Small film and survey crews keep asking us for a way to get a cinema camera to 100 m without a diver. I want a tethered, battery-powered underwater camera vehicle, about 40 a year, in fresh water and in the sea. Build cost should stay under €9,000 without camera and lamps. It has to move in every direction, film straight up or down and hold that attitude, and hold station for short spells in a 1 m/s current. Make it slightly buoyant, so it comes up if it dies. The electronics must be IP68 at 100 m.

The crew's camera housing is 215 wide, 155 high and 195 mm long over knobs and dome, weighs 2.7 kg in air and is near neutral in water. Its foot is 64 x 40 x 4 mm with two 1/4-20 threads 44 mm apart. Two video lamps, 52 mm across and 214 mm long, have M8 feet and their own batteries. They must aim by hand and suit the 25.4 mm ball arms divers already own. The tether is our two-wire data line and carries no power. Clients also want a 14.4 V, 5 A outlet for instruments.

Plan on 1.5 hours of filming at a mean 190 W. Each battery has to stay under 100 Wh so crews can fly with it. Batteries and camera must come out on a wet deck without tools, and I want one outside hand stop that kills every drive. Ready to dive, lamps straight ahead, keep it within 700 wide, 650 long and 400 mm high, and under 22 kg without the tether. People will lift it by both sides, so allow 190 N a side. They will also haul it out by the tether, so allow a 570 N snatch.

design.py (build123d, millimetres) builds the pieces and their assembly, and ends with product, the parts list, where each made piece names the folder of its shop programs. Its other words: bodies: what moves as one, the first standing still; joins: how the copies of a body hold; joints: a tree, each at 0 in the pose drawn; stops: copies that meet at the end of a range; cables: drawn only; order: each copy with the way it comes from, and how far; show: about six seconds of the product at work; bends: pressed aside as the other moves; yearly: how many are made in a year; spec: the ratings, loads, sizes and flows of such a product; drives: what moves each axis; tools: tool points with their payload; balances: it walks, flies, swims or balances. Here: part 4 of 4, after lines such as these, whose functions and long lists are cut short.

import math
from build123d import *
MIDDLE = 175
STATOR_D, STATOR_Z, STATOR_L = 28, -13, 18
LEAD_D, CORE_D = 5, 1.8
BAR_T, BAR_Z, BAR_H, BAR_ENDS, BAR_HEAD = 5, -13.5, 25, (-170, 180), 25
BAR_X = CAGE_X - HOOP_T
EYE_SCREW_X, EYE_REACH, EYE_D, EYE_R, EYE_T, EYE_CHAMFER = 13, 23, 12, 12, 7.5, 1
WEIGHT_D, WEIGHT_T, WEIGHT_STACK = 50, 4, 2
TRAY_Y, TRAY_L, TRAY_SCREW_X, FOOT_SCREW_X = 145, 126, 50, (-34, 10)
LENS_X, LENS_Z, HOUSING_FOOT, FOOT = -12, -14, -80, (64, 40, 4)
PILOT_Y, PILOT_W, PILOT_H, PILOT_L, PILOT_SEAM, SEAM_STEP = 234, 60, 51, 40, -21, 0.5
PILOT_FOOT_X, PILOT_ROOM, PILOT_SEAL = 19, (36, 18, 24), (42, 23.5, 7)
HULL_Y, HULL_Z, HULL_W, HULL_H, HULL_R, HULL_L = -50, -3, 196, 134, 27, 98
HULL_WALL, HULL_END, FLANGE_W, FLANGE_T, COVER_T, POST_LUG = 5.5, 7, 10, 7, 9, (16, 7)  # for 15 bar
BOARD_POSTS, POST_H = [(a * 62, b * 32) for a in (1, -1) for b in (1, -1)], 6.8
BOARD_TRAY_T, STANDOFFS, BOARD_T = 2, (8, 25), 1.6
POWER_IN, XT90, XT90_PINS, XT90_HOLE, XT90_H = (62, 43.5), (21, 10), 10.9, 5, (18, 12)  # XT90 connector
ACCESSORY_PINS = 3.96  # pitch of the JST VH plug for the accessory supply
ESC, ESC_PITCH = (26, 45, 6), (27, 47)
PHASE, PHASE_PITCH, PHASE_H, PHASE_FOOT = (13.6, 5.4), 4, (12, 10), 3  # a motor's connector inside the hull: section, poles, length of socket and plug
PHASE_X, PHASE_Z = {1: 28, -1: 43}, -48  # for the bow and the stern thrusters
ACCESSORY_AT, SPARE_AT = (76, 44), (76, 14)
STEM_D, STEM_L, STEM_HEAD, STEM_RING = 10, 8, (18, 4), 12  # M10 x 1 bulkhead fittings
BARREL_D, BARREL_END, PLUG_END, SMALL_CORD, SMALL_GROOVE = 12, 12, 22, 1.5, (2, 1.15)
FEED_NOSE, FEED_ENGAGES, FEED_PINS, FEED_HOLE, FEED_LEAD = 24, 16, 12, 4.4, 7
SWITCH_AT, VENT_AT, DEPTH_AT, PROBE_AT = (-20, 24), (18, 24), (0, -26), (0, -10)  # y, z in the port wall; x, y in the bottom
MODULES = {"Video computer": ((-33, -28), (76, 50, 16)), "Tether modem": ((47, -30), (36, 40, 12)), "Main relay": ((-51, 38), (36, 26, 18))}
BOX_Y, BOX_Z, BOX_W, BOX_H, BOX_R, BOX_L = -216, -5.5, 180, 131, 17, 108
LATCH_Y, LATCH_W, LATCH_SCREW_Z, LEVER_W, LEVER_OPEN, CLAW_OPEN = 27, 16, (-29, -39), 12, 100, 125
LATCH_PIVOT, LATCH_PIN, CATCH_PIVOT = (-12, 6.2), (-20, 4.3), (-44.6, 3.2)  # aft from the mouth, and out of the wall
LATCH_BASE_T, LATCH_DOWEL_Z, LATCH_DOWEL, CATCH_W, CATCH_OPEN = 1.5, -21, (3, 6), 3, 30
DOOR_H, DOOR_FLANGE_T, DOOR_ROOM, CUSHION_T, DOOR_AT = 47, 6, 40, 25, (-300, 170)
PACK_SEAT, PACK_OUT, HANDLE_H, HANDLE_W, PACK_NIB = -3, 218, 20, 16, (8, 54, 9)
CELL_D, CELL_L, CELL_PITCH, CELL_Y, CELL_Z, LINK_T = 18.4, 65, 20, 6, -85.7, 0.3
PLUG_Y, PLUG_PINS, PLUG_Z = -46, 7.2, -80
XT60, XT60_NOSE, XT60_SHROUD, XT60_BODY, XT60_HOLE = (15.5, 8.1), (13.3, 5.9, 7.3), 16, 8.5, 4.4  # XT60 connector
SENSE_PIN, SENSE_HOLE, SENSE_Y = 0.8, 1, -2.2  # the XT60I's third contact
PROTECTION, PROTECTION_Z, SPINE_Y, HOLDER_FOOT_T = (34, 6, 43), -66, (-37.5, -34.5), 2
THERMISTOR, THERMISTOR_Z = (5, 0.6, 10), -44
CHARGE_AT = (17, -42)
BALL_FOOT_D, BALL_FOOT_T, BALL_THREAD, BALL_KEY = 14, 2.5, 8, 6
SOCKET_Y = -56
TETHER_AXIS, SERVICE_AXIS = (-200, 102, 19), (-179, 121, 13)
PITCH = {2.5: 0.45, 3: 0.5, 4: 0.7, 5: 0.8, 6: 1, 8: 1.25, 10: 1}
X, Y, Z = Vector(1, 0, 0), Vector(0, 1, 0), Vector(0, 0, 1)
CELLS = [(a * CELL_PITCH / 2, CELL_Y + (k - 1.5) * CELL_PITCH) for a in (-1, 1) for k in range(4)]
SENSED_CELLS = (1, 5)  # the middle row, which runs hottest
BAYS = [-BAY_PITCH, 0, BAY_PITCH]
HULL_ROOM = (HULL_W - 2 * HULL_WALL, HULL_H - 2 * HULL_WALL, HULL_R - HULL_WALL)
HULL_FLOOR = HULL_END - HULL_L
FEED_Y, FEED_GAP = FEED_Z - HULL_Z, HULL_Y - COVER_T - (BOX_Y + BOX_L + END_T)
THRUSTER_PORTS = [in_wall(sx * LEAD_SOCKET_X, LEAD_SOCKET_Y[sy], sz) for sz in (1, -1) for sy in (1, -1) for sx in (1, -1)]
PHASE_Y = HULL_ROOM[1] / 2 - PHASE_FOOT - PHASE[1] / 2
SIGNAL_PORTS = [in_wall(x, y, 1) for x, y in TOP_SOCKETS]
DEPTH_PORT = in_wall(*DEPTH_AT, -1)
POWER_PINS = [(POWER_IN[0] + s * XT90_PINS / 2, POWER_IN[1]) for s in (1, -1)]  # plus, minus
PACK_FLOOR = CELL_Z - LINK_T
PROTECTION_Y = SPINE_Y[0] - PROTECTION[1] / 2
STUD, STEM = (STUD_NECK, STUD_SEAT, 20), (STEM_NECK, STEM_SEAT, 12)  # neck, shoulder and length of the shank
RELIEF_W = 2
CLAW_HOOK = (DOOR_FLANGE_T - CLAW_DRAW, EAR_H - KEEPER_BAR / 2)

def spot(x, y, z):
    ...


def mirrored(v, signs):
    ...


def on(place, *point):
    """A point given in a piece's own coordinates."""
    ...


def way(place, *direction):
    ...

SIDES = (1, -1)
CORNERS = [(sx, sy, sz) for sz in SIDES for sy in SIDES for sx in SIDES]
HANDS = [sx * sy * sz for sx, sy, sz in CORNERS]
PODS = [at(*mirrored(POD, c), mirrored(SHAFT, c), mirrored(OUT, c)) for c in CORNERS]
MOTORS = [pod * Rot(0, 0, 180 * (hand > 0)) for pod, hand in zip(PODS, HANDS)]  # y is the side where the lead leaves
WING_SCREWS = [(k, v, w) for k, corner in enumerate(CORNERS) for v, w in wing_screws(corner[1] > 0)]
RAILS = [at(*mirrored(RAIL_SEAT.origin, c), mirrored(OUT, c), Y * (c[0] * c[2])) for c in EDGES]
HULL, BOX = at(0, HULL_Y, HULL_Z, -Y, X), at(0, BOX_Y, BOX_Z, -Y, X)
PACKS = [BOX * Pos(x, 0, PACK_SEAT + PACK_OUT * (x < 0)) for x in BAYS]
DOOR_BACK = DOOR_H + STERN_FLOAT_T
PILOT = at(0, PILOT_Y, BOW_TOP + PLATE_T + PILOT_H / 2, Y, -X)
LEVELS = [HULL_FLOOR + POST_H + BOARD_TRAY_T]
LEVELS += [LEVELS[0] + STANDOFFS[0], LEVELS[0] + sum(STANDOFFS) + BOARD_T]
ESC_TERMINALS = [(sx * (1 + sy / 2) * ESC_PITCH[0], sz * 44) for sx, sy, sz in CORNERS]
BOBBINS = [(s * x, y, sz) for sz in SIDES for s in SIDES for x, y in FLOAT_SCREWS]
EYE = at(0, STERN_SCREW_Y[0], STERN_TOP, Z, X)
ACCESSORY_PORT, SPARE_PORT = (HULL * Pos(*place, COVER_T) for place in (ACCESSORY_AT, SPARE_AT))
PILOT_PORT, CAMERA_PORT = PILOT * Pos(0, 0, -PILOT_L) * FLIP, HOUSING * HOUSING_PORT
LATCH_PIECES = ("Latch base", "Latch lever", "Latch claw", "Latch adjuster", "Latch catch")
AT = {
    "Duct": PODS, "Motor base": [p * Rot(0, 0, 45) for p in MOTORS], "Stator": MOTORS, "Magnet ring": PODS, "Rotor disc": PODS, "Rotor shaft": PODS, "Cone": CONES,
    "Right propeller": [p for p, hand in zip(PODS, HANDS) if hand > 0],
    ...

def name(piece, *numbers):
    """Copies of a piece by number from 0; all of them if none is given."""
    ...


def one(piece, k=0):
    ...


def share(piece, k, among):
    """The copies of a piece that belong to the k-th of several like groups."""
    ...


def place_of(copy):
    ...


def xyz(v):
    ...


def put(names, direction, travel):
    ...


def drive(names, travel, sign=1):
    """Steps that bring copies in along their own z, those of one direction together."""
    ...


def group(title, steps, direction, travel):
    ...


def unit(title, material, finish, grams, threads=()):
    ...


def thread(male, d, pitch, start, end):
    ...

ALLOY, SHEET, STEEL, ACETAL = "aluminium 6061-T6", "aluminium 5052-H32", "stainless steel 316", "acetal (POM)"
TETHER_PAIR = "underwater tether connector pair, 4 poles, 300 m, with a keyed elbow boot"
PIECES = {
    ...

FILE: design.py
    "Tether connector": unit(TETHER_PAIR, STEEL, "stainless steel", 107), "Tether boot": unit(TETHER_PAIR, "TPU", "black plastic", 3),
    "Service connector": unit("underwater service connector with cap, 6 poles", STEEL, "stainless steel", 30),
    "Accessory socket": unit("underwater accessory socket 14.4 V 10 A with cap", "PA6", "black plastic", 16),
}
PIECES["Side spacer"] = PIECES["Roof spacer"]
for piece, (_, seat, length) in (("Ball stud", STUD), ("Lamp stem", STEM)):
    PIECES[piece]["threads"] = [thread(True, BALL_THREAD, PITCH[BALL_THREAD], Z * (seat - RELIEF_W), Z * (seat - length))]

SHAFTS = [f"{'upper' if sz > 0 else 'lower'} {'bow' if sy > 0 else 'stern'} {'starboard' if sx > 0 else 'port'} propeller" for sx, sy, sz in CORNERS]
PROPELLERS = [one("Right propeller" if hand > 0 else "Left propeller", HANDS[:k].count(hand)) for k, hand in enumerate(HANDS)]
PACK_NAMES, SIDE_NAMES = ("port pack", "middle pack", "starboard pack"), ("starboard", "port")
PACK_PIECES = ("Pack shell", "Pack cap", "Cell holder", "Cell", "Cell insulator", "Thermistor", "Series link", "End link", "Pack plug", "Charging socket", "Socket nut", "Protection module",
               "Gauge board", "Gauge screw", "Light pipe", "Test button")
LAMP_PIECES = ("Lamp body", "Lamp cap", "Lamp reflector", "Lamp emitter", "Lamp glass")
LATCH_NAMES = [f"{side} {level} latch" for side in SIDE_NAMES for level in ("upper", "lower")]
CLAW_NAMES, CATCH_NAMES = ([f"{latch} {part}" for latch in LATCH_NAMES] for part in ("claw", "catch"))

BODIES = {
    "frame": [],
    **{shaft: [PROPELLERS[k], *(c for p in ("Magnet ring", "Rotor disc", "Rotor shaft", "Shaft collar", "Collar screw", "Propeller screw") for c in share(p, k, 8))] for k, shaft in enumerate(SHAFTS)},
    **{pack: [c for p in PACK_PIECES for c in share(p, k, 3)] for k, pack in enumerate(PACK_NAMES)},
    **{latch: name("Latch lever", k) for k, latch in enumerate(LATCH_NAMES)},
    **{claw: [one("Latch claw", k), one("Latch adjuster", k)] for k, claw in enumerate(CLAW_NAMES)},
    **{catch: name("Latch catch", k) for k, catch in enumerate(CATCH_NAMES)},
    **{f"{side} clamp": [one(p, k) for p in ("Upper clamp jaw", "Lower clamp jaw", "Clamp pin", "Clamp screw")] for k, side in enumerate(SIDE_NAMES)},
    **{f"{side} lamp": [one(p, k) for p in ("Lamp stem", *LAMP_PIECES)] for k, side in enumerate(SIDE_NAMES)},
    "door": ["Battery door-1", "Door cushion-1", "Stern float-1", "Vent plug-2", name("Stem O-ring")[-1]],
}

# The door is carried by hand, on no guide: its joint takes it aft, turns it over onto the box's axis and brings it up to the rim
DOOR_RISE = BOX.position.Z - DOOR_BACK
DOOR_SHUT = BOX_Y - DOOR_AT[1] + DOOR_RISE
DOOR_CLEAR = DOOR_SHUT - 260
JOINTS = [
    *({"name": s, "type": "hinge", "on": "frame", "moves": s, "at": xyz(pod.position), "axis": xyz(way(pod, 0, 0, 1))} for s, pod in zip(SHAFTS, PODS)),
    *({"name": s, "type": "slide", "on": "frame", "moves": s, "at": xyz(pack.position), "axis": [0, -1, 0], "range": [-PACK_OUT, 0] if x < 0 else [0, PACK_OUT], "comes_out": True}
      for s, pack, x in zip(PACK_NAMES, PACKS, BAYS)),
    *({"name": s, "type": "hinge", "on": "frame", "moves": s, "at": xyz(on(p, LATCH_PIVOT[0], 0, LATCH_PIVOT[1])), "axis": xyz(way(p, 0, 1, 0)), "range": [0, LEVER_OPEN],
       "after": {CATCH_NAMES[k]: CATCH_OPEN, CLAW_NAMES[k]: CLAW_OPEN}, "holds_by": [one("Latch lever", k), one("Latch base", k)]} for k, (s, p) in enumerate(zip(LATCH_NAMES, AT["Latch base"]))),
    *({"name": s, "type": "hinge", "on": latch, "moves": s, "at": xyz(on(p, LATCH_PIN[0], 0, LATCH_PIN[1])), "axis": xyz(way(p, 0, -1, 0)), "range": [0, CLAW_OPEN], "holds_by": "hand"}
      for s, latch, p in zip(CLAW_NAMES, LATCH_NAMES, AT["Latch base"])),
    *({"name": s, "type": "hinge", "on": "frame", "moves": s, "at": xyz(on(p, CATCH_PIVOT[0], 0, CATCH_PIVOT[1])), "axis": xyz(way(p, 0, -1, 0)), "range": [0, CATCH_OPEN],
       "holds_by": [one("Latch catch", k), one("Latch base", k)]} for k, (s, p) in enumerate(zip(CATCH_NAMES, AT["Latch base"]))),
    *({"name": f"{side} clamp", "type": "ball", "on": "frame", "moves": f"{side} clamp", "at": xyz(AT["Ball stud"][k].position), "axis": [1, 0, 0],
       "range": {"tilt": [-35, 35], "lean": [-6, 6], "turn": [-180, 180]}, "holds_by": [one("Upper clamp jaw", k), one("Ball stud", k)]} for k, side in enumerate(SIDE_NAMES)),
    *({"name": f"{side} lamp", "type": "ball", "on": f"{side} clamp", "moves": f"{side} lamp", "at": xyz(AT["Lamp stem"][k].position), "axis": [1, 0, 0],
       "range": {"tilt": [-40, 40], "lean": [-11, 11], "turn": [-180, 180]}, "holds_by": [one("Upper clamp jaw", k), one("Lamp stem", k)]} for k, side in enumerate(SIDE_NAMES)),
    {"name": "door", "type": "turn-slide", "on": "frame", "moves": "door", "at": [DOOR_AT[0] / 2, DOOR_AT[1], DOOR_BACK + DOOR_RISE], "axis": [0, 1, 0], "about": [0, 1, 1],
     "range": {"slide": [DOOR_CLEAR, 0], "turn": [0, 180]}, "after": {"door.slide": DOOR_CLEAR, "port pack": -PACK_OUT}, "loose": True},
]

FLOAT_OF = [one("Left float" if x * sz > 0 else "Right float", int(sz < 0)) for x, _, sz in BOBBINS] + 4 * ["Payload float-1"]
JOINS = [
    *([a, one("Motor base", k // 2), "press"] for k, a in enumerate(name("Bearing sleeve"))),
    *([a, one("Duct", k // 4), "press"] for k, a in enumerate(name("Foot insert"))),  # set with heat
    *([a, one("Motor base", k // 4), "glue"] for k, a in enumerate(name("Arm nut"))),  # a dab of epoxy keeps it in its slot while its screw is out
    *([one(a, k), one(b, k), how] for k in range(8) for a, b, how in (("Stator", "Motor base", "glue"), ("Rotor shaft", "Rotor disc", "press"), ("Rotor shaft", "Rotor disc", "weld"),
                                                                      ("Magnet ring", "Rotor disc", "glue"), ("Corner pad", "Corner bracket", "glue"))),
    *([one(a, k), one(b, k), how] for k in range(3) for a, b, how in (("Pack cap", "Pack shell", "glue"), ("Pack plug", "Cell holder", "glue"),
                                                                      ("Cell holder", "Pack shell", "glue"), ("Protection module", "Cell holder", "glue"),
                                                                      ("Light pipe", "Pack cap", "glue"), ("Test button", "Gauge board", "solder"))),
    *([one("Cell", 8 * k + 4 * column + row), one(piece, each * k + j), "weld"] for k in range(3) for column in (0, 1)
      for piece, each, j, rows in (("Series link", 3, 0, (0, 1)), ("Series link", 3, 1, (2, 3)), ("Series link", 3, 2, (1, 2)), ("End link", 2, 0, (3,)), ("End link", 2, 1, (0,))) for row in rows),
    *([a, one("Cell", 8 * (k // 4) + k % 4), "glue"] for k, a in enumerate(name("Cell insulator"))),
    *([a, one("Cell", 8 * (k // 2) + SENSED_CELLS[k % 2]), "glue"] for k, a in enumerate(name("Thermistor"))),
    *([a, "Backplane-1", "solder"] for a in name("Pack socket") + name("Feed plug")), ["Power socket-1", "Power board-1", "solder"], ["Leak probe-1", "Hull-1", "glue"],
    ["Compass-1", "Pilot camera-1", "glue"], *([a, "Hull-1", "glue"] for a in name("Phase socket")),
    *([a, b, "glue"] for a, b in zip(name("Float bobbin"), FLOAT_OF)),
    ["Door cushion-1", "Battery door-1", "glue"], ["Trim float-1", "Box end plate-1", "glue"], ["Stern float-1", "Battery door-1", "glue"],
    *([a, "Board tray-1", "glue"] for a in name("Speed controller")),  # by double-sided tape, so that one can be changed
    *([a, one("Cell holder", k // 8), "glue"] for k, a in enumerate(name("Cell"))),
    *([one("Clamp pin", k), one("Lower clamp jaw", k), "press"] for k in range(2)),
    *([a, "Battery box-1", "press"] for a in name("Latch dowel")),
    ["Box O-ring-1", "Battery box-1", "press"],  # stretched on
    ["Tether connector-1", "Connector holder-1", "snap"], ["Service connector-1", "Connector holder-1", "snap"],
]


def thruster_steps(k):
    w = way(PODS[k], 0, 0, 1)
    rotor = [{"put": name("Rotor disc", k)}, put(one("Rotor shaft", k), -w, 10), put(one("Magnet ring", k), -w, 50), put(PROPELLERS[k], w, 35), *drive(share("Propeller screw", k, 8), 10)]
    steps = [{"put": name("Motor base", k)}, put(share("Arm nut", k, 8), w, 10), *drive(share("Bearing sleeve", k, 8), 10), put(one("Stator", k), w, 25),
             *group(f"rotor {k + 1}", rotor, w, 50),
             put(one("Shaft collar", k), -w, 10), *drive(name("Collar screw", k), 6),
             *group(f"duct {k + 1}", [{"put": name("Duct", k)}, *drive(share("Foot insert", k, 8), 6)], w, 45),
             *drive(share("Arm screw", k, 8), 12), *drive(share("Cone", k, 8), 12), *drive(share("Cone screw", k, 8), 25)]
    return [*group(f"thruster {k + 1}", steps, w, 110), *drive(share("Foot screw", k, 8), 10), *drive(name("Thruster plug", k), 10)]


def hoop_steps(j, title):
    corners = (2 * j, 2 * j + 1)
    steps = [{"put": name(title)}]
    for k in corners:
        screws = [screw for screw, place in zip(name("Bracket screw"), WING_SCREWS) if place[0] == k]
        steps += [put(one("Corner bracket", k), way(PODS[k], 1, 0, 0), 10), *drive(screws, 14), *drive(name("Corner pad", k), 6)]
    if title == "Upper stern hoop":
        steps += [put("Eye strap-1", -Z, 5), put("Tether eye-1", Z, 5), *drive(name("Eye screw"), 18)]
    return [*group(title.lower(), steps, Z * CORNERS[2 * j][2], 130), *drive(share("Post screw", j, 4), 12)]


def pack_steps(k):
    """Every lead is soldered on the cell holder, in the open; only the gauge's lead is plugged in after the holder is in its shell."""
    links = share("Series link", k, 3)
    cells = [{"put": name("Cell holder", k)}, put(share("Cell", k, 3), -Y, 50), *drive(share("Cell insulator", k, 3), 5),
             put(links[:2], Y, 5), put([links[2], *share("End link", k, 3)], -Y, 5),
             *(put(film, way(place_of(film), 1, 0, 0), 5) for film in share("Thermistor", k, 3)), put(one("Pack plug", k), Y, 20), put(one("Charging socket", k), Y, 15),
             put(one("Socket nut", k), -Y, 15), put(one("Protection module", k), -Z, 15)]
    cap = [{"put": name("Pack cap", k)}, put(one("Light pipe", k), Y, 12),
           *group(f"gauge {k + 1}", [{"put": name("Gauge board", k)}, put(one("Test button", k), -Y, 5)], Y, 15), *drive(share("Gauge screw", k, 3), 8)]
    steps = [{"put": name("Pack shell", k)}, *group(f"cells {k + 1}", cells, -Y, 90), *group(f"cap {k + 1}", cap, -Y, 10)]
    return group(PACK_NAMES[k], steps, -Y, 100)


def lamp_steps(k):
    out = X * SIDES[k]
    lamp = [{"put": [one(p, k) for p in LAMP_PIECES]}, put(one("Lamp stem", k), -out, 16)]
    lower = [{"put": name("Lower clamp jaw", k)}, put(one("Clamp pin", k), Z, 10)]
    return [*group(f"jaw {k + 1}", lower, -Z, 28), *group(f"lamp {k + 1}", lamp, Z, 30), put(one("Upper clamp jaw", k), Z, 10), put(one("Clamp screw", k), Z, 32)]


def deck_steps(k):
    up = Z * SIDES[k]
    steps = [{"put": name("Deck", k)}, put([one("Right float", k), one("Left float", k)], -up, 10), put(share("Float bobbin", k, 3), -up, 45)]
    if k:
        steps += [*(put(share("Trim weight", j, WEIGHT_STACK), up, 5) for j in range(WEIGHT_STACK)), *drive(name("Weight screw"), 22)]
    else:
        steps += drive(share("Float screw", 0, 2), 14)
    return group(f"deck {k + 1}", steps, up, 60)


def bar_steps(k):
    inward = X * -SIDES[k]
    steps = [{"put": name("Side bar", k)}, put(one("Stud base", k), -inward, 5), put(one("Ball stud", k), -inward, 22), put(one("Stud nut", k), inward, 13),
             put(share("Side spacer", k, 2), inward, 5), put(one("Side plate", k), inward, 5), *drive(share("Side screw", k, 2), 27),
             put(one("Anode", k), inward, 5), *drive(share("Anode screw", k, 2), 14)]
    return [put(name("Mount block", k), -inward, 5), *group(f"side bar {k + 1}", steps, -inward, 30)]


def sealed(*fittings):
    """Steps for fittings on an M10 stem: first the O-rings that lie under their heads."""
    rings = [ring for ring in name("Stem O-ring") if any((place_of(ring).position - place_of(f).position).length < SMALL_CORD for f in fittings)]
    return [*drive(rings, 4), *drive(fittings, 16)]


# The hull is wired and tested on the bench, and shut last; from then on every lead plugs in from outside. The box slides onto the feed connector.
ORDER = [
    {"put": ["Hull-1"]}, *sealed(*name("Thruster socket"), *name("Signal socket"), "Stop switch-1", "Vent plug-1", "Depth sensor-1"), *drive(name("Leak probe"), 5),
    put(share("Phase socket", 0, 2), -Z, 10), put(share("Phase socket", 1, 2), Z, 10),
    put("Thermal pad-1", -Y, 95), *group("speed controllers", [{"put": ["Board tray-1"]}, put(name("Speed controller"), Y, 5)], -Y, 95), put(name("Short standoff"), -Y, 90),
    *group("power board", [{"put": ["Power board-1"]}, put("Power socket-1", -Y, 5)], -Y, 80), put(name("Long standoff"), -Y, 85),
    put("Control board-1", -Y, 55), *drive(share("Board screw", 0, 2), 55), put("Power plug-1", -Y, 70), put(name("Phase plug"), -Y, 45), put("Hull O-ring-1", -Y, 6),
    *group("cover", [{"put": ["Hull cover-1"]}, *sealed("Accessory port-1", "Blanking plug-1"), put("Feed O-ring-1", -Y, 4), put("Feed socket-1", -Y, 14),
                     *drive(name("Feed socket screw"), 16), put([one(m) for m in MODULES], Y, 10), *drive(name("Module screw"), 10)], -Y, 25),
    *drive(name("Cover screw"), 18), put("Accessory plug-1", -Y, 10),
    *bar_steps(0), *bar_steps(1), *drive(share("Mount screw", 0, 2), 37),
    *group("battery box", [
        {"put": ["Battery box-1"]}, *drive(name("Box O-ring"), 6),
        *group("end plate", [{"put": ["Box end plate-1"]}, put("Feed O-ring-2", Y, 4), put("Feed plug-1", Y, 20), *drive(name("Feed plug screw"), 14),
                             *group("backplane", [{"put": ["Backplane-1"]}, put(name("Pack socket"), -Y, 5)], -Y, 12), *drive(share("Board screw", 1, 2), 8)], Y, 30),
        *drive(name("End plate screw"), 18), put("Trim float-1", Y, 30), *drive(name("Door guide"), 5), *drive(name("Guide screw"), 12),
        *drive(name("Latch dowel"), 6), *(put([one(p, k) for p in LATCH_PIECES], way(p, 0, 0, 1), 10) for k, p in enumerate(AT["Latch base"])), *drive(name("Latch screw"), 12),
        put(name("Mount block", 2), X, 5), put(name("Mount block", 3), -X, 5)], -Y, 90),
    *drive(share("Mount screw", 1, 2), 37), put("Accessory socket-1", X, 5), *drive(name("Socket screw") + name("Blanking screw"), 12),
    *(step for j, title in enumerate(("Upper bow hoop", "Upper stern hoop", "Lower bow hoop", "Lower stern hoop")) for step in hoop_steps(j, title)),
    put("Bay cheek-1", -X, 5), put("Bay cheek-2", X, 5), *drive(name("Cheek screw"), 22),
    put(name("Roof spacer"), Z, 5), put("Bay roof-1", Z, 90), *drive(name("Roof screw") + name("Roof post screw"), 32), *drive(name("Bay nut")[:2], 6),
    *group("pilot camera", [{"put": ["Pilot case-1"]}, *group("camera and compass", [{"put": ["Pilot camera-1"]}, put("Compass-1", -Y, 4)], Y, 30),
                            put("Pilot O-ring-1", Y, 4), put("Pilot window-1", Y, 4), put("Pilot bezel-1", Y, 14), *drive(name("Bezel screw"), 12), *sealed("Gland-1")], Z, 10),
    *drive(name("Pilot screw"), 18),
    put(name("Floor post") + name("Floor spacer"), -Z, 5),
    *group("floor", [{"put": ["Bay floor-1"]}, put("Camera tray-1", Z, 5), *drive(name("Tray screw"), 14)], -Z, 90), *drive(name("Floor screw") + name("Floor post screw"), 37),
    *drive(name("Bay nut")[2:], 8),
    put(name("Stern spacer"), Z, 5),
    *group("stern plate", [{"put": ["Stern plate-1"]}, put("Connector holder-1", Z, 5), *drive(name("Holder screw"), 12)], Z, 90), *drive(name("Upper stern screw"), 18),
    put("Stern plate-2", -Z, 90), *drive(name("Lower stern screw"), 10),
    *(step for k, p in enumerate(RAILS) for step in group(f"rail {k + 1}", [{"put": name("Rail", k)}, put(one("Cleat", k), way(p, 0, 0, -1), 5), *drive(share("Cleat screw", k, 4), 12)], way(p, 0, 0, 1), 40)),
    *drive(name("Ear screw"), 12),
    *(step for k in range(8) for step in thruster_steps(k)),
    put(["Tether connector-1", "Tether boot-1"], Z, 45), put("Service connector-1", Z, 20), *drive(name("Signal plug"), 10),
    *group("payload float", [{"put": ["Payload float-1"]}, *drive(share("Float bobbin", 2, 3), 16)], Y, 240), *drive(share("Float screw", 1, 2), 14),
    *group("main camera", [{"put": [one(p) for p in ("Camera housing", "Housing lever", "Dome", "Dome shade")]}, *sealed("Camera socket-1"),
                           put("Camera-1", -Y, 140), put("Housing back-1", -Y, 18)], Y, 180),
    *drive(name("Thumb screw"), 24), *drive(name("Camera plug"), 10),
    *deck_steps(0), *drive(name("Deck screw"), 10), *deck_steps(1), put(name("Skid"), -Z, 5), *drive(name("Skid screw"), 22),
    *lamp_steps(0), *lamp_steps(1),
    *pack_steps(2), *pack_steps(1), *pack_steps(0),
    *group("door", [{"put": ["Battery door-1"]}, put("Door cushion-1", Z, 45), put("Stern float-1", -Z, 5), *sealed("Vent plug-2")], Z, 10),
]


def cable(d, finish, *points, body="frame"):
    """points: a place, or a place and the cable's heading there."""
    return {"d": d, "finish": finish, "through": [[body, xyz(p[0]), xyz(Vector(p[1]).normalized())] if isinstance(p, tuple) else [body, xyz(p)] for p in points]}


def laid(d, *corners):
    """Places and headings of a lead that runs straight between corners, and is bent to three diameters at each."""
    corners = [Vector(p) for p in corners]
    ways = [(b - a).normalized() for a, b in zip(corners, corners[1:])]
    points = [(corners[0], ways[0])]
    for corner, a, b in zip(corners[1:], ways, ways[1:]):
        back = 3 * d * math.tan(math.radians(a.get_angle(b) / 2))
        points += [(corner - a * back, a), (corner + b * back, b)]
    points.append((corners[-1], ways[-1]))
    return [(tuple(p), tuple(h)) for (p, h), (after, _) in zip(points, points[1:] + points[:1]) if (after - p).length > 0.3]


def into_plug(plug):
    return on(plug, 0, 0, PLUG_END), way(plug, 0, 0, -1)


def thruster_lead(k):
    """From the stator through the base's slot, where it is potted, and in an arc to its plug on the hull."""
    sx, sy, sz = c = CORNERS[k]
    arc = [((118, 82, 110), (-0.55, -0.8, 0.15)), ((78, 38, 110), (-0.75, -0.58, -0.25))] if sy > 0 else [((116, 78, 104), (-0.65, -0.75, 0.05)), ((79, 40, 107), (-0.78, -0.58, -0.1))]
    return cable(LEAD_D, "#d82020 rubber", (on(MOTORS[k], 0, 11, STATOR_Z - 0.5), way(MOTORS[k], 0, 0.2, -1)), (on(MOTORS[k], 0, 21, -31), way(MOTORS[k], 0, 0.8, -0.6)),
                 *((spot(*mirrored(Vector(p), c)) + Z * HULL_Z * (sz < 0), mirrored(Vector(d), c)) for p, d in arc), into_plug(AT["Thruster plug"][k]))


def in_hull(d, finish, *points):
    """A cable given in the hull's own coordinates, as (place, heading)."""
    return cable(d, finish, *((on(HULL, *p), way(HULL, *h)) for p, h in points))


def tail(port, long=STEM_L):
    """Where the wires leave a fitting inside the hull."""
    return tuple(on(port, 0, 0, -long)), tuple(way(port, 0, 0, -1))


def controller_leads(k):
    """The three cores of a speed controller rise to a plug above the boards, where the cores of a thruster's socket meet them;
    plus, minus and the pulse pair plug into the power board. With these pulled, the tray lifts out."""
    sx, sy, sz = CORNERS[k]
    x, end, level = ESC_TERMINALS[k][0], sz * (ESC_PITCH[1] + ESC[1]) / 2, HULL_FLOOR + POST_H - ESC[2] / 2
    (gx, gy, gz), _ = tail(THRUSTER_PORTS[CORNERS.index((sx, -sy, sz))])  # the outer controllers serve the stern
    bend, top, y = 3 * CORE_D, PHASE_Z + sum(PHASE_H), sz * PHASE_Y

    def cores(n):
        pole, start, wall = sx * PHASE_X[-sy] + n * PHASE_PITCH, x + 9 + 2.5 * n, gx - 2 * n * sy
        under = (PHASE_Z - bend - CORE_D if sy > 0 else gz + 2 * bend + CORE_D) + CORE_D * n * sx
        yield laid(CORE_D, (start, end, level), (start, sz * 52, level), (start, sz * 52, -62), (pole, y - 2 * sz * bend, -40), (pole, y - 2 * sz * bend, top + bend), (pole, y, top + bend), (pole, y, top))
        yield laid(CORE_D, (wall, gy, gz), (wall, gy - sz * bend, gz), (wall, gy - sz * bend, under), (pole, y, under), (pole, y, PHASE_Z))

    return [*(in_hull(CORE_D, "blue rubber", *points) for n in (-1, 0, 1) for points in cores(n)),
            *(in_hull(d, finish, ((x + dx, end, level), (0, sz, 0)), ((x + dx, sz * 56.5, LEVELS[1] - 1), (0, 0, 1)), ((x + plug, sz * 44, BOARD_TOP + high), (0, -sz, -0.3)))
              for d, finish, dx, plug, high in ((2.5, "black rubber", -7.5, -7.5, 9), (2.5, "red rubber", -2.5, -2.5, 9), (1.5, "white rubber", 2, 6, 5)))]


def pack_leads(k):
    """Both ends of the cell block and its three taps to the protection module, that to the plug, the charging socket and the gauge.
    One thermistor goes to the module's cut-off, the other to the plug's signal contact and its minus."""
    top, poles = CELL_Z + CELL_L + LINK_T, ((1, "red rubber"), (-1, "black rubber"))
    face, head, cups = PROTECTION_Y - PROTECTION[1] / 2, PROTECTION_Z + PROTECTION[2], PLUG_Z + XT60_BODY
    runs = [(3, colour, [((s * 5, CELL_Y + s * 1.5 * CELL_PITCH + 3, top), (0, -1, 0.7)), ((s * 5, -32, top + 5.5), (0, -1, 0)), ((s * 5, PROTECTION_Y - 1, head), (0, -0.3, -1))]) for s, colour in poles]
    runs += [(3, colour, [((s * PLUG_PINS / 2, PLUG_Y, cups), (0, 0, 1)), ((s * PLUG_PINS / 2, face, -50), (0, 0.8, 1))]) for s, colour in poles]
    runs += [(1, colour, laid(1, (x - 9, face, -30), (x - 9, -46.5, -33), (x - 9, -46.5, -55), (x - 9, -53, -55), (x - 9, -53, -32), (x, -47, -14), (x, -47, -5.5), (x, -38, -5.5)))
             for x, colour in ((0.5, "red rubber"), (-0.5, "black rubber"))]  # with a loop, so that the cap lies beside the shell while it is plugged in
    runs += [(1.5, colour, laid(1.5, (CHARGE_AT[0] + s, CHARGE_AT[1], PACK_FLOOR + 13), (15 + s, -47, -66), (13 + s, -47, -60), (12 + s, face, -55))) for s, colour in poles]
    runs += [(1, "white rubber", laid(1, (-16, CELL_Y + s * CELL_PITCH, CELL_Z), (-21.5 - s, CELL_Y + s * CELL_PITCH - 6, CELL_Z + 4), (-21.5 - s, -46, CELL_Z + 4 + s), (-14 - s, -46, -64), (-14 - s, face, -60))) for s in SIDES]
    runs += [(1, "white rubber", [((12, CELL_Y, top), (0, -1, 0.4)), ((12, -32, top + 4.5), (0, -1, 0)), ((12, PROTECTION_Y, head), (0, -0.2, -1))])]
    (x, y), tab = CELLS[SENSED_CELLS[1]], THERMISTOR_Z + THERMISTOR[2]
    x += (CELL_D + THERMISTOR[1]) / 2
    for s, pin in ((0.5, 0), (-0.5, 1.5 - PLUG_PINS / 2)):
        runs += [(0.6, "yellow rubber", laid(0.6, (-x, y + s, tab), (-x - 2, y + s, tab + 4 + s), (-x - 2, PROTECTION_Y, tab + 4 + s), (-PROTECTION[0] / 2, PROTECTION_Y, tab + 4 + s))),
                 (0.6, "yellow rubber", laid(0.6, (x, y + s, tab), (x + 2, y + s, tab + 4 + s), (x + 2, -46, tab + 4 + s), (pin, -51, tab - 8 + s), (pin, -51, -62), (pin, PLUG_Y + SENSE_Y, cups + 3), (pin, PLUG_Y + SENSE_Y, cups)))]
    return [cable(d, finish, *((on(PACKS[k], *p), way(PACKS[k], *h)) for p, h in points), body=PACK_NAMES[k]) for d, finish, points in runs]


def run(d, finish, points, plug):
    """A lead in the open water, which ends in its plug on the hull's top."""
    return cable(d, finish, *((spot(*p), h) for p, h in points), into_plug(AT["Signal plug"][plug]))


BOARD_TOP, CONTROL_TOP = LEVELS[1] + BOARD_T, LEVELS[2] + BOARD_T
RELAY_TOP, POWER_TOP = -MODULES["Main relay"][1][2], BOARD_TOP + sum(XT90_H)
CAMERA_LEAD = on(CAMERA_PORT, BARREL_D + 4, 0, PLUG_END - 4.5) - Z * MIDDLE
IN, UPWARD = (0, 0, -1), (0, 0, 1)  # away from the cover, and toward it

# Supply: three packs of 14.4 V 6.8 Ah, each through its 24 A protection module, XT60I plug, and a 25 A fuse and 1 milliohm shunt on the backplane.
#   The controller reads the three shunts and the three packs' thermistors, and scales the eight throttles so that no pack gives over 22 A, however many are in.
#   From 50 C at the cells it warns the pilot and lowers that limit, to 4 A at 58 C; the module's own thermistor cuts the pack off at 60 C. Each pack is charged out of the box.
#   The feed connector joins box and hull. Plus passes the main relay, and goes on with minus, in 10 mm2 leads, to the XT90 of the power board.
#   The relay feeds its own control from its input, and has a lead to minus; the stop switch is its dry contact, and cuts every drive.
#   14.4 V: power board > eight 25 A fuses > eight 30 A speed controllers (20 A peak each) > phase plug > bulkhead socket and plug > three-core lead > stator. No brakes or encoders.
#   14.4 V, 7.5 A fuse: JST VH plug > plus and minus, 1 mm2 each > bulkhead socket and plug > two-core lead, 1 mm2 each > accessory socket.
#   14.4 V, 2 A fuse: control board and tether modem.
#   5 V 2 A, control board: video computer, pilot camera and compass.   3.3 V 0.2 A, control board: controller, inertial sensor, depth sensor and leak inputs.
#   Signals: tether > modem > video computer > control board > ribbon > power board > pulse wire of each speed controller.
#   Backplane's current and temperature monitors and leak pads > feed connector > control board.   Hull's leak probe > control board.
#   Compass > two poles of the pilot camera's lead > control board.
#   The main camera and the lamps hold their own batteries; the camera's video and shutter link goes to the video computer, and is unplugged at the housing to take it out.
# Each lead from the cover to the tub has a keyed plug, and a loop that lets the cover stand open on its upper edge.
CABLES = [
    *(thruster_lead(k) for k in range(8)),
    *(c for k in range(8) for c in controller_leads(k)),
    *(c for k in range(3) for c in pack_leads(k)),
    in_hull(FEED_LEAD, "red rubber", ((-FEED_PINS / 2, FEED_Y, -2), IN), ((-FEED_PINS / 2, FEED_Y, -16), IN), ((-28, FEED_Y, -38), (-1, 0, 0)), ((-50, FEED_Y, RELAY_TOP), UPWARD)),

    in_hull(FEED_LEAD, "red rubber", ((-62, 25, -11), (0, -1, 0)), ((-42, -2, -22), (0.85, -0.5, -0.2)), ((6, -21, -24), (1, -0.25, 0)), ((42, -23, -24), (1, 0.1, 0)),
            ((POWER_PINS[0][0], 5, -22), (0, 1, 0.05)), ((POWER_PINS[0][0], 21.5, POWER_TOP + 22), (0, 1, 0)), ((*POWER_PINS[0], POWER_TOP), IN)),
    in_hull(FEED_LEAD, "black rubber", ((FEED_PINS / 2, FEED_Y, -2), IN), ((FEED_PINS / 2, FEED_Y, -10), IN), ((FEED_PINS / 2, 11, -32), (0, -1, 0)), ((31, -13, -31), (1, 0, 0.1)),
            ((POWER_PINS[1][0], 21.5, POWER_TOP + 22), (0, 1, 0)), ((*POWER_PINS[1], POWER_TOP), IN)),
    in_hull(1.5, "black rubber", ((FEED_PINS / 2, FEED_Y - 6, -2), IN), ((-4, 23, -12), (-1, 0, 0)), ((-33, 28, -12), (-1, 0, 0))),
    run(6, "#f0dc14 rubber", [((-60, *TETHER_AXIS[:2]), -X), ((-78, -182, 104), Y), ((-58, -158, 103), (0.75, 0.65, 0)), ((-20, -46, 106), Y)], 0),
    run(4, "black rubber", [((-23, *SERVICE_AXIS[:2]), -X), ((-36, -164, 118), Y), ((-20, -140, 108), (0.7, 0.7, -0.15)), ((20, -44, 104), Y)], 1),
    run(5, "black rubber", [(on(PILOT, 0, 0, -PILOT_ROOM[2]) - Z * MIDDLE, -Y), (on(PILOT, 0, 0, -PILOT_L - 18) - Z * MIDDLE, -Y), ((15, 40, 105), -Y)], 2),
    run(5, "black rubber", [(CAMERA_LEAD, Z), (CAMERA_LEAD + Z * 34, Z), ((-90, 93, 79), (0.2, -0.8, 0.55)), ((-66, 65, 97), (0.85, -0.45, 0.25)), ((-24, 37, 105), (0.5, -0.85, 0))], 3),
    cable(5, "#d82020 rubber", (spot(BAR_X + 8, SOCKET_Y, BAR_Z + 14), Z), (spot(BAR_X + 8, SOCKET_Y - 6, 24), (0, -0.3, 1)),
          (spot(BAR_X - 9, -72, ACCESSORY_AT[1] + HULL_Z), (-1, -0.3, 0)), (on(ACCESSORY_PORT, BARREL_D + 4, 0, PLUG_END - 4.5), -X)),
    in_hull(2, "yellow rubber", tail(SIGNAL_PORTS[0]), ((-20, 20, -24), (0, -1, 0)), ((-14, -8, -36), (0.3, -1, -0.1)), ((4, -36, -28), (1, -0.4, 0.4)), ((40, -39, -22), (1, 0, 0)), ((52, -39, -12), UPWARD)),
    in_hull(2, "black rubber", tail(SIGNAL_PORTS[1]), ((20, 46, -18), (0, -1, 0.8)), ((34, 38, -13), (1, -0.3, 0)), ((56, 22, -13), (0, -1, 0)), ((34, 2, -13), (-1, 0, 0)), ((-2, 7, -13), (-1, 0, 0)), ((-12, -3, -13), (0, -1, 0))),
    *(in_hull(2, "black rubber", tail(SIGNAL_PORTS[k]), ((s * 14, 54.5, -62), (-s * 0.3, 0.1, 1)), ((s * 4, 56, -44), (0, 0, 1)), ((s * 4 + 4, 54, -20), (0.4, 0, 1)), ((44, 50, z), (1, -0.2, 0)), ((66, 24, z), (0, -1, 0)),
              ((38, -2, z), (-1, 0, 0)), ((-10, 11, z), (-1, 0, 0)), ((-22, -3, z), (0, -1, 0))) for k, s, z in ((2, 1, -9), (3, -1, -5))),
    in_hull(1.5, "green rubber", *laid(1.5, (17.5, 59, -68.5), (17.5, 54, -68.5), (16, 50, -58), (10, 46, -31), (4, 31, -31), (4, 31, CONTROL_TOP + 6))),
    *(in_hull(2, colour, ((ACCESSORY_AT[0] + 1.2 * s, ACCESSORY_AT[1], COVER_T - STEM_L), IN), ((82 + 1.2 * s, 30, -14), (0.2, -1, -0.1)), ((86 + 1.2 * s, -14, -30), (0, -1, -0.6)), ((82 + 1.2 * s, -36, -50), IN),
              ((78 + 1.2 * s, -14, -56), (0, 1, 0.4)), ((73, s * ACCESSORY_PINS / 2, BOARD_TOP + 7), IN)) for s, colour in ((-1, "red rubber"), (1, "black rubber"))),
    *(in_hull(1.5, "white rubber", ((-84, 27 + s, HULL_Y - SWITCH_AT[0]), (1, 0, 0)), ((-74 + s, 16, -30), (0, -1, 0)), ((-81 + s, -16, -20), (-0.3, -0.2, 1)), ((-84 + s, 18, -9), (0, 1, 0)),
              ((-69, 32 - s, -9), (1, 0, 0))) for s in SIDES),
    in_hull(3, "white rubber", tail(DEPTH_PORT, 10), ((-3, -34, -27), (-0.3, 1, -0.2)), ((-22, -4, -33), (-1, 0.6, 0)), ((-48, 7, -28), (-1, 0.3, 0)), ((-60, 10, CONTROL_TOP + 6), IN)),
    in_hull(3, "white rubber", ((0, FEED_Y + 7.5, -2), IN), ((12, 41, -26), (1, -0.1, -0.4)), ((44, 28, -32), (0, -1, 0)), ((32, 10, -25), (-1, -0.2, 0.1)), ((20, 20, -25), (0.2, 1, 0)), ((25, 31, CONTROL_TOP + 6), IN)),
    in_hull(1.5, "blue rubber", ((PROBE_AT[0], 3 - HULL_ROOM[1] / 2, HULL_Y - PROBE_AT[1]), (0, 1, 0)), ((-6, -41, -35), (-0.3, 1, 0.2)), ((-10, -31, CONTROL_TOP + 6), IN)),
    in_hull(3, "grey rubber", ((-71, -20, -9), (-1, 0, 0)), ((-83, -32, -14), (0, -1, -0.4)), ((-66, -41, -21), (1, 0, 0)), ((-24, -41, -21), (1, 0, 0)), ((-12, -31, -21), (0, 1, 0)),
            ((-24, -21, -22), (-1, 0, 0)), ((-33, -27, -26), (0, -1, -0.8)), ((-30, -30, CONTROL_TOP + 7), IN)),
    in_hull(3, "grey rubber", ((65, -17, -7), (1, 0, 0)), ((82, -30, -14), (0, -1, -0.4)), ((64, -40, -34), (-1, -0.1, -0.1)), ((26, -41, -38), (-1, 0, 0)), ((13, -30, -31), (0, 1, 0.5)),
            ((27, -21, -31), (1, 0, 0)), ((40, -30, CONTROL_TOP + 7), IN)),
    in_hull(3, "grey rubber", ((5, -42, -7), (1, 0, 0)), ((29, -42, -7), (1, 0, 0))),
    in_hull(1, "grey rubber", ((-72, 0, BOARD_TOP + 9), UPWARD), ((-72, -6, CONTROL_TOP + 8), UPWARD), ((-60, -10, CONTROL_TOP + 9), IN)),
]


def hooked(angle):
    """The four levers at this angle, with their claws laid on the door's ears."""
    pivot, hook = Vector(LATCH_PIVOT), Vector(CLAW_HOOK)
    pin, claw = pivot + (Vector(LATCH_PIN) - pivot).rotate(Axis.Z, -angle), hook - Vector(LATCH_PIN)
    tilt = math.degrees(math.asin((hook.Y - pin.Y) / claw.length) - math.atan2(claw.Y, claw.X))
    return {**dict.fromkeys(LATCH_NAMES, angle), **dict.fromkeys(CLAW_NAMES, round(angle + tilt, 1))}


def spin(turns):
    """All eight propellers, each by its sense: 1 pushes the vehicle toward its outboard cone."""
    return {shaft: 360 * t * hand for shaft, t, hand in zip(SHAFTS, turns, HANDS)}


AHEAD = [3 * sy for sx, sy, sz in CORNERS]
DIVE = [a - 3 * sz for a, (sx, sy, sz) in zip(AHEAD, CORNERS)]
YAW = [d + 3 * sx * sy for d, (sx, sy, sz) in zip(DIVE, CORNERS)]

product = {
    "name": "Eight-thruster underwater camera ROV",
    "yearly": 40,
    "pieces": PIECES, "bodies": BODIES, "joins": JOINS, "joints": JOINTS, "order": ORDER, "cables": CABLES,
    "drives": [{"joint": shaft, "by": [one("Stator", k), one("Magnet ring", k)], "rated": 0.3, "peak": 0.55, "speed": 21000} for k, shaft in enumerate(SHAFTS)],
    "tools": [{"on": "Camera tray-1", "at": xyz(spot(LENS_X, TRAY_Y, HOUSING_FOOT)), "payload_kg": 2.7}],  # the housed camera, which is among the pieces and in the mass
    "balances": True,  # it swims
    "stops": [{"joint": latch, "at": 0, "between": [one("Latch lever", k), one("Latch base", k)]} for k, latch in enumerate(LATCH_NAMES)],
    "bends": [[claw, "Battery door-1"] for claw in name("Latch claw")],
    "show": [{"move": {"port pack": -PACK_OUT, **dict.fromkeys(CATCH_NAMES, CATCH_OPEN)}, "seconds": 0.7},
             {"move": {"door.slide": DOOR_CLEAR, **dict.fromkeys(LATCH_NAMES, LEVER_OPEN), **dict.fromkeys(CLAW_NAMES, CLAW_OPEN)}, "seconds": 0.5},
             {"move": {"door.turn": 180}, "seconds": 0.5}, {"move": {"door.slide": DOOR_SHUT}, "seconds": 0.5},
             *({"move": hooked(angle), "seconds": 0.15} for angle in (LEVER_OPEN, 60, 30, 0)), {"move": dict.fromkeys(CATCH_NAMES, 0), "seconds": 0.1},
             {"light": True, "move": {**spin(AHEAD), "starboard lamp.turn": -35, "port lamp.turn": -35}, "seconds": 1.5, "steady": True},
             {"move": spin(DIVE), "seconds": 1.2, "steady": True}, {"move": spin(YAW), "seconds": 1.2, "steady": True}],
    "spec": {"grams": 18330, "depth_m": 100, "ip": 68, "volts": 14.4, "watts": 190, "run_hours": 1.5,
             "loads": [{"on": "Tether eye-1", "newtons": 570, "way": [0, -0.94, 0.34], "at": xyz(on(EYE, 0, -EYE_REACH, EYE_T / 2))},  # a snatch of 3 g on recovery
                       *({"on": rail, "newtons": 190, "way": [0, 0, 1]} for rail in name("Rail", 0, 1))]},
}
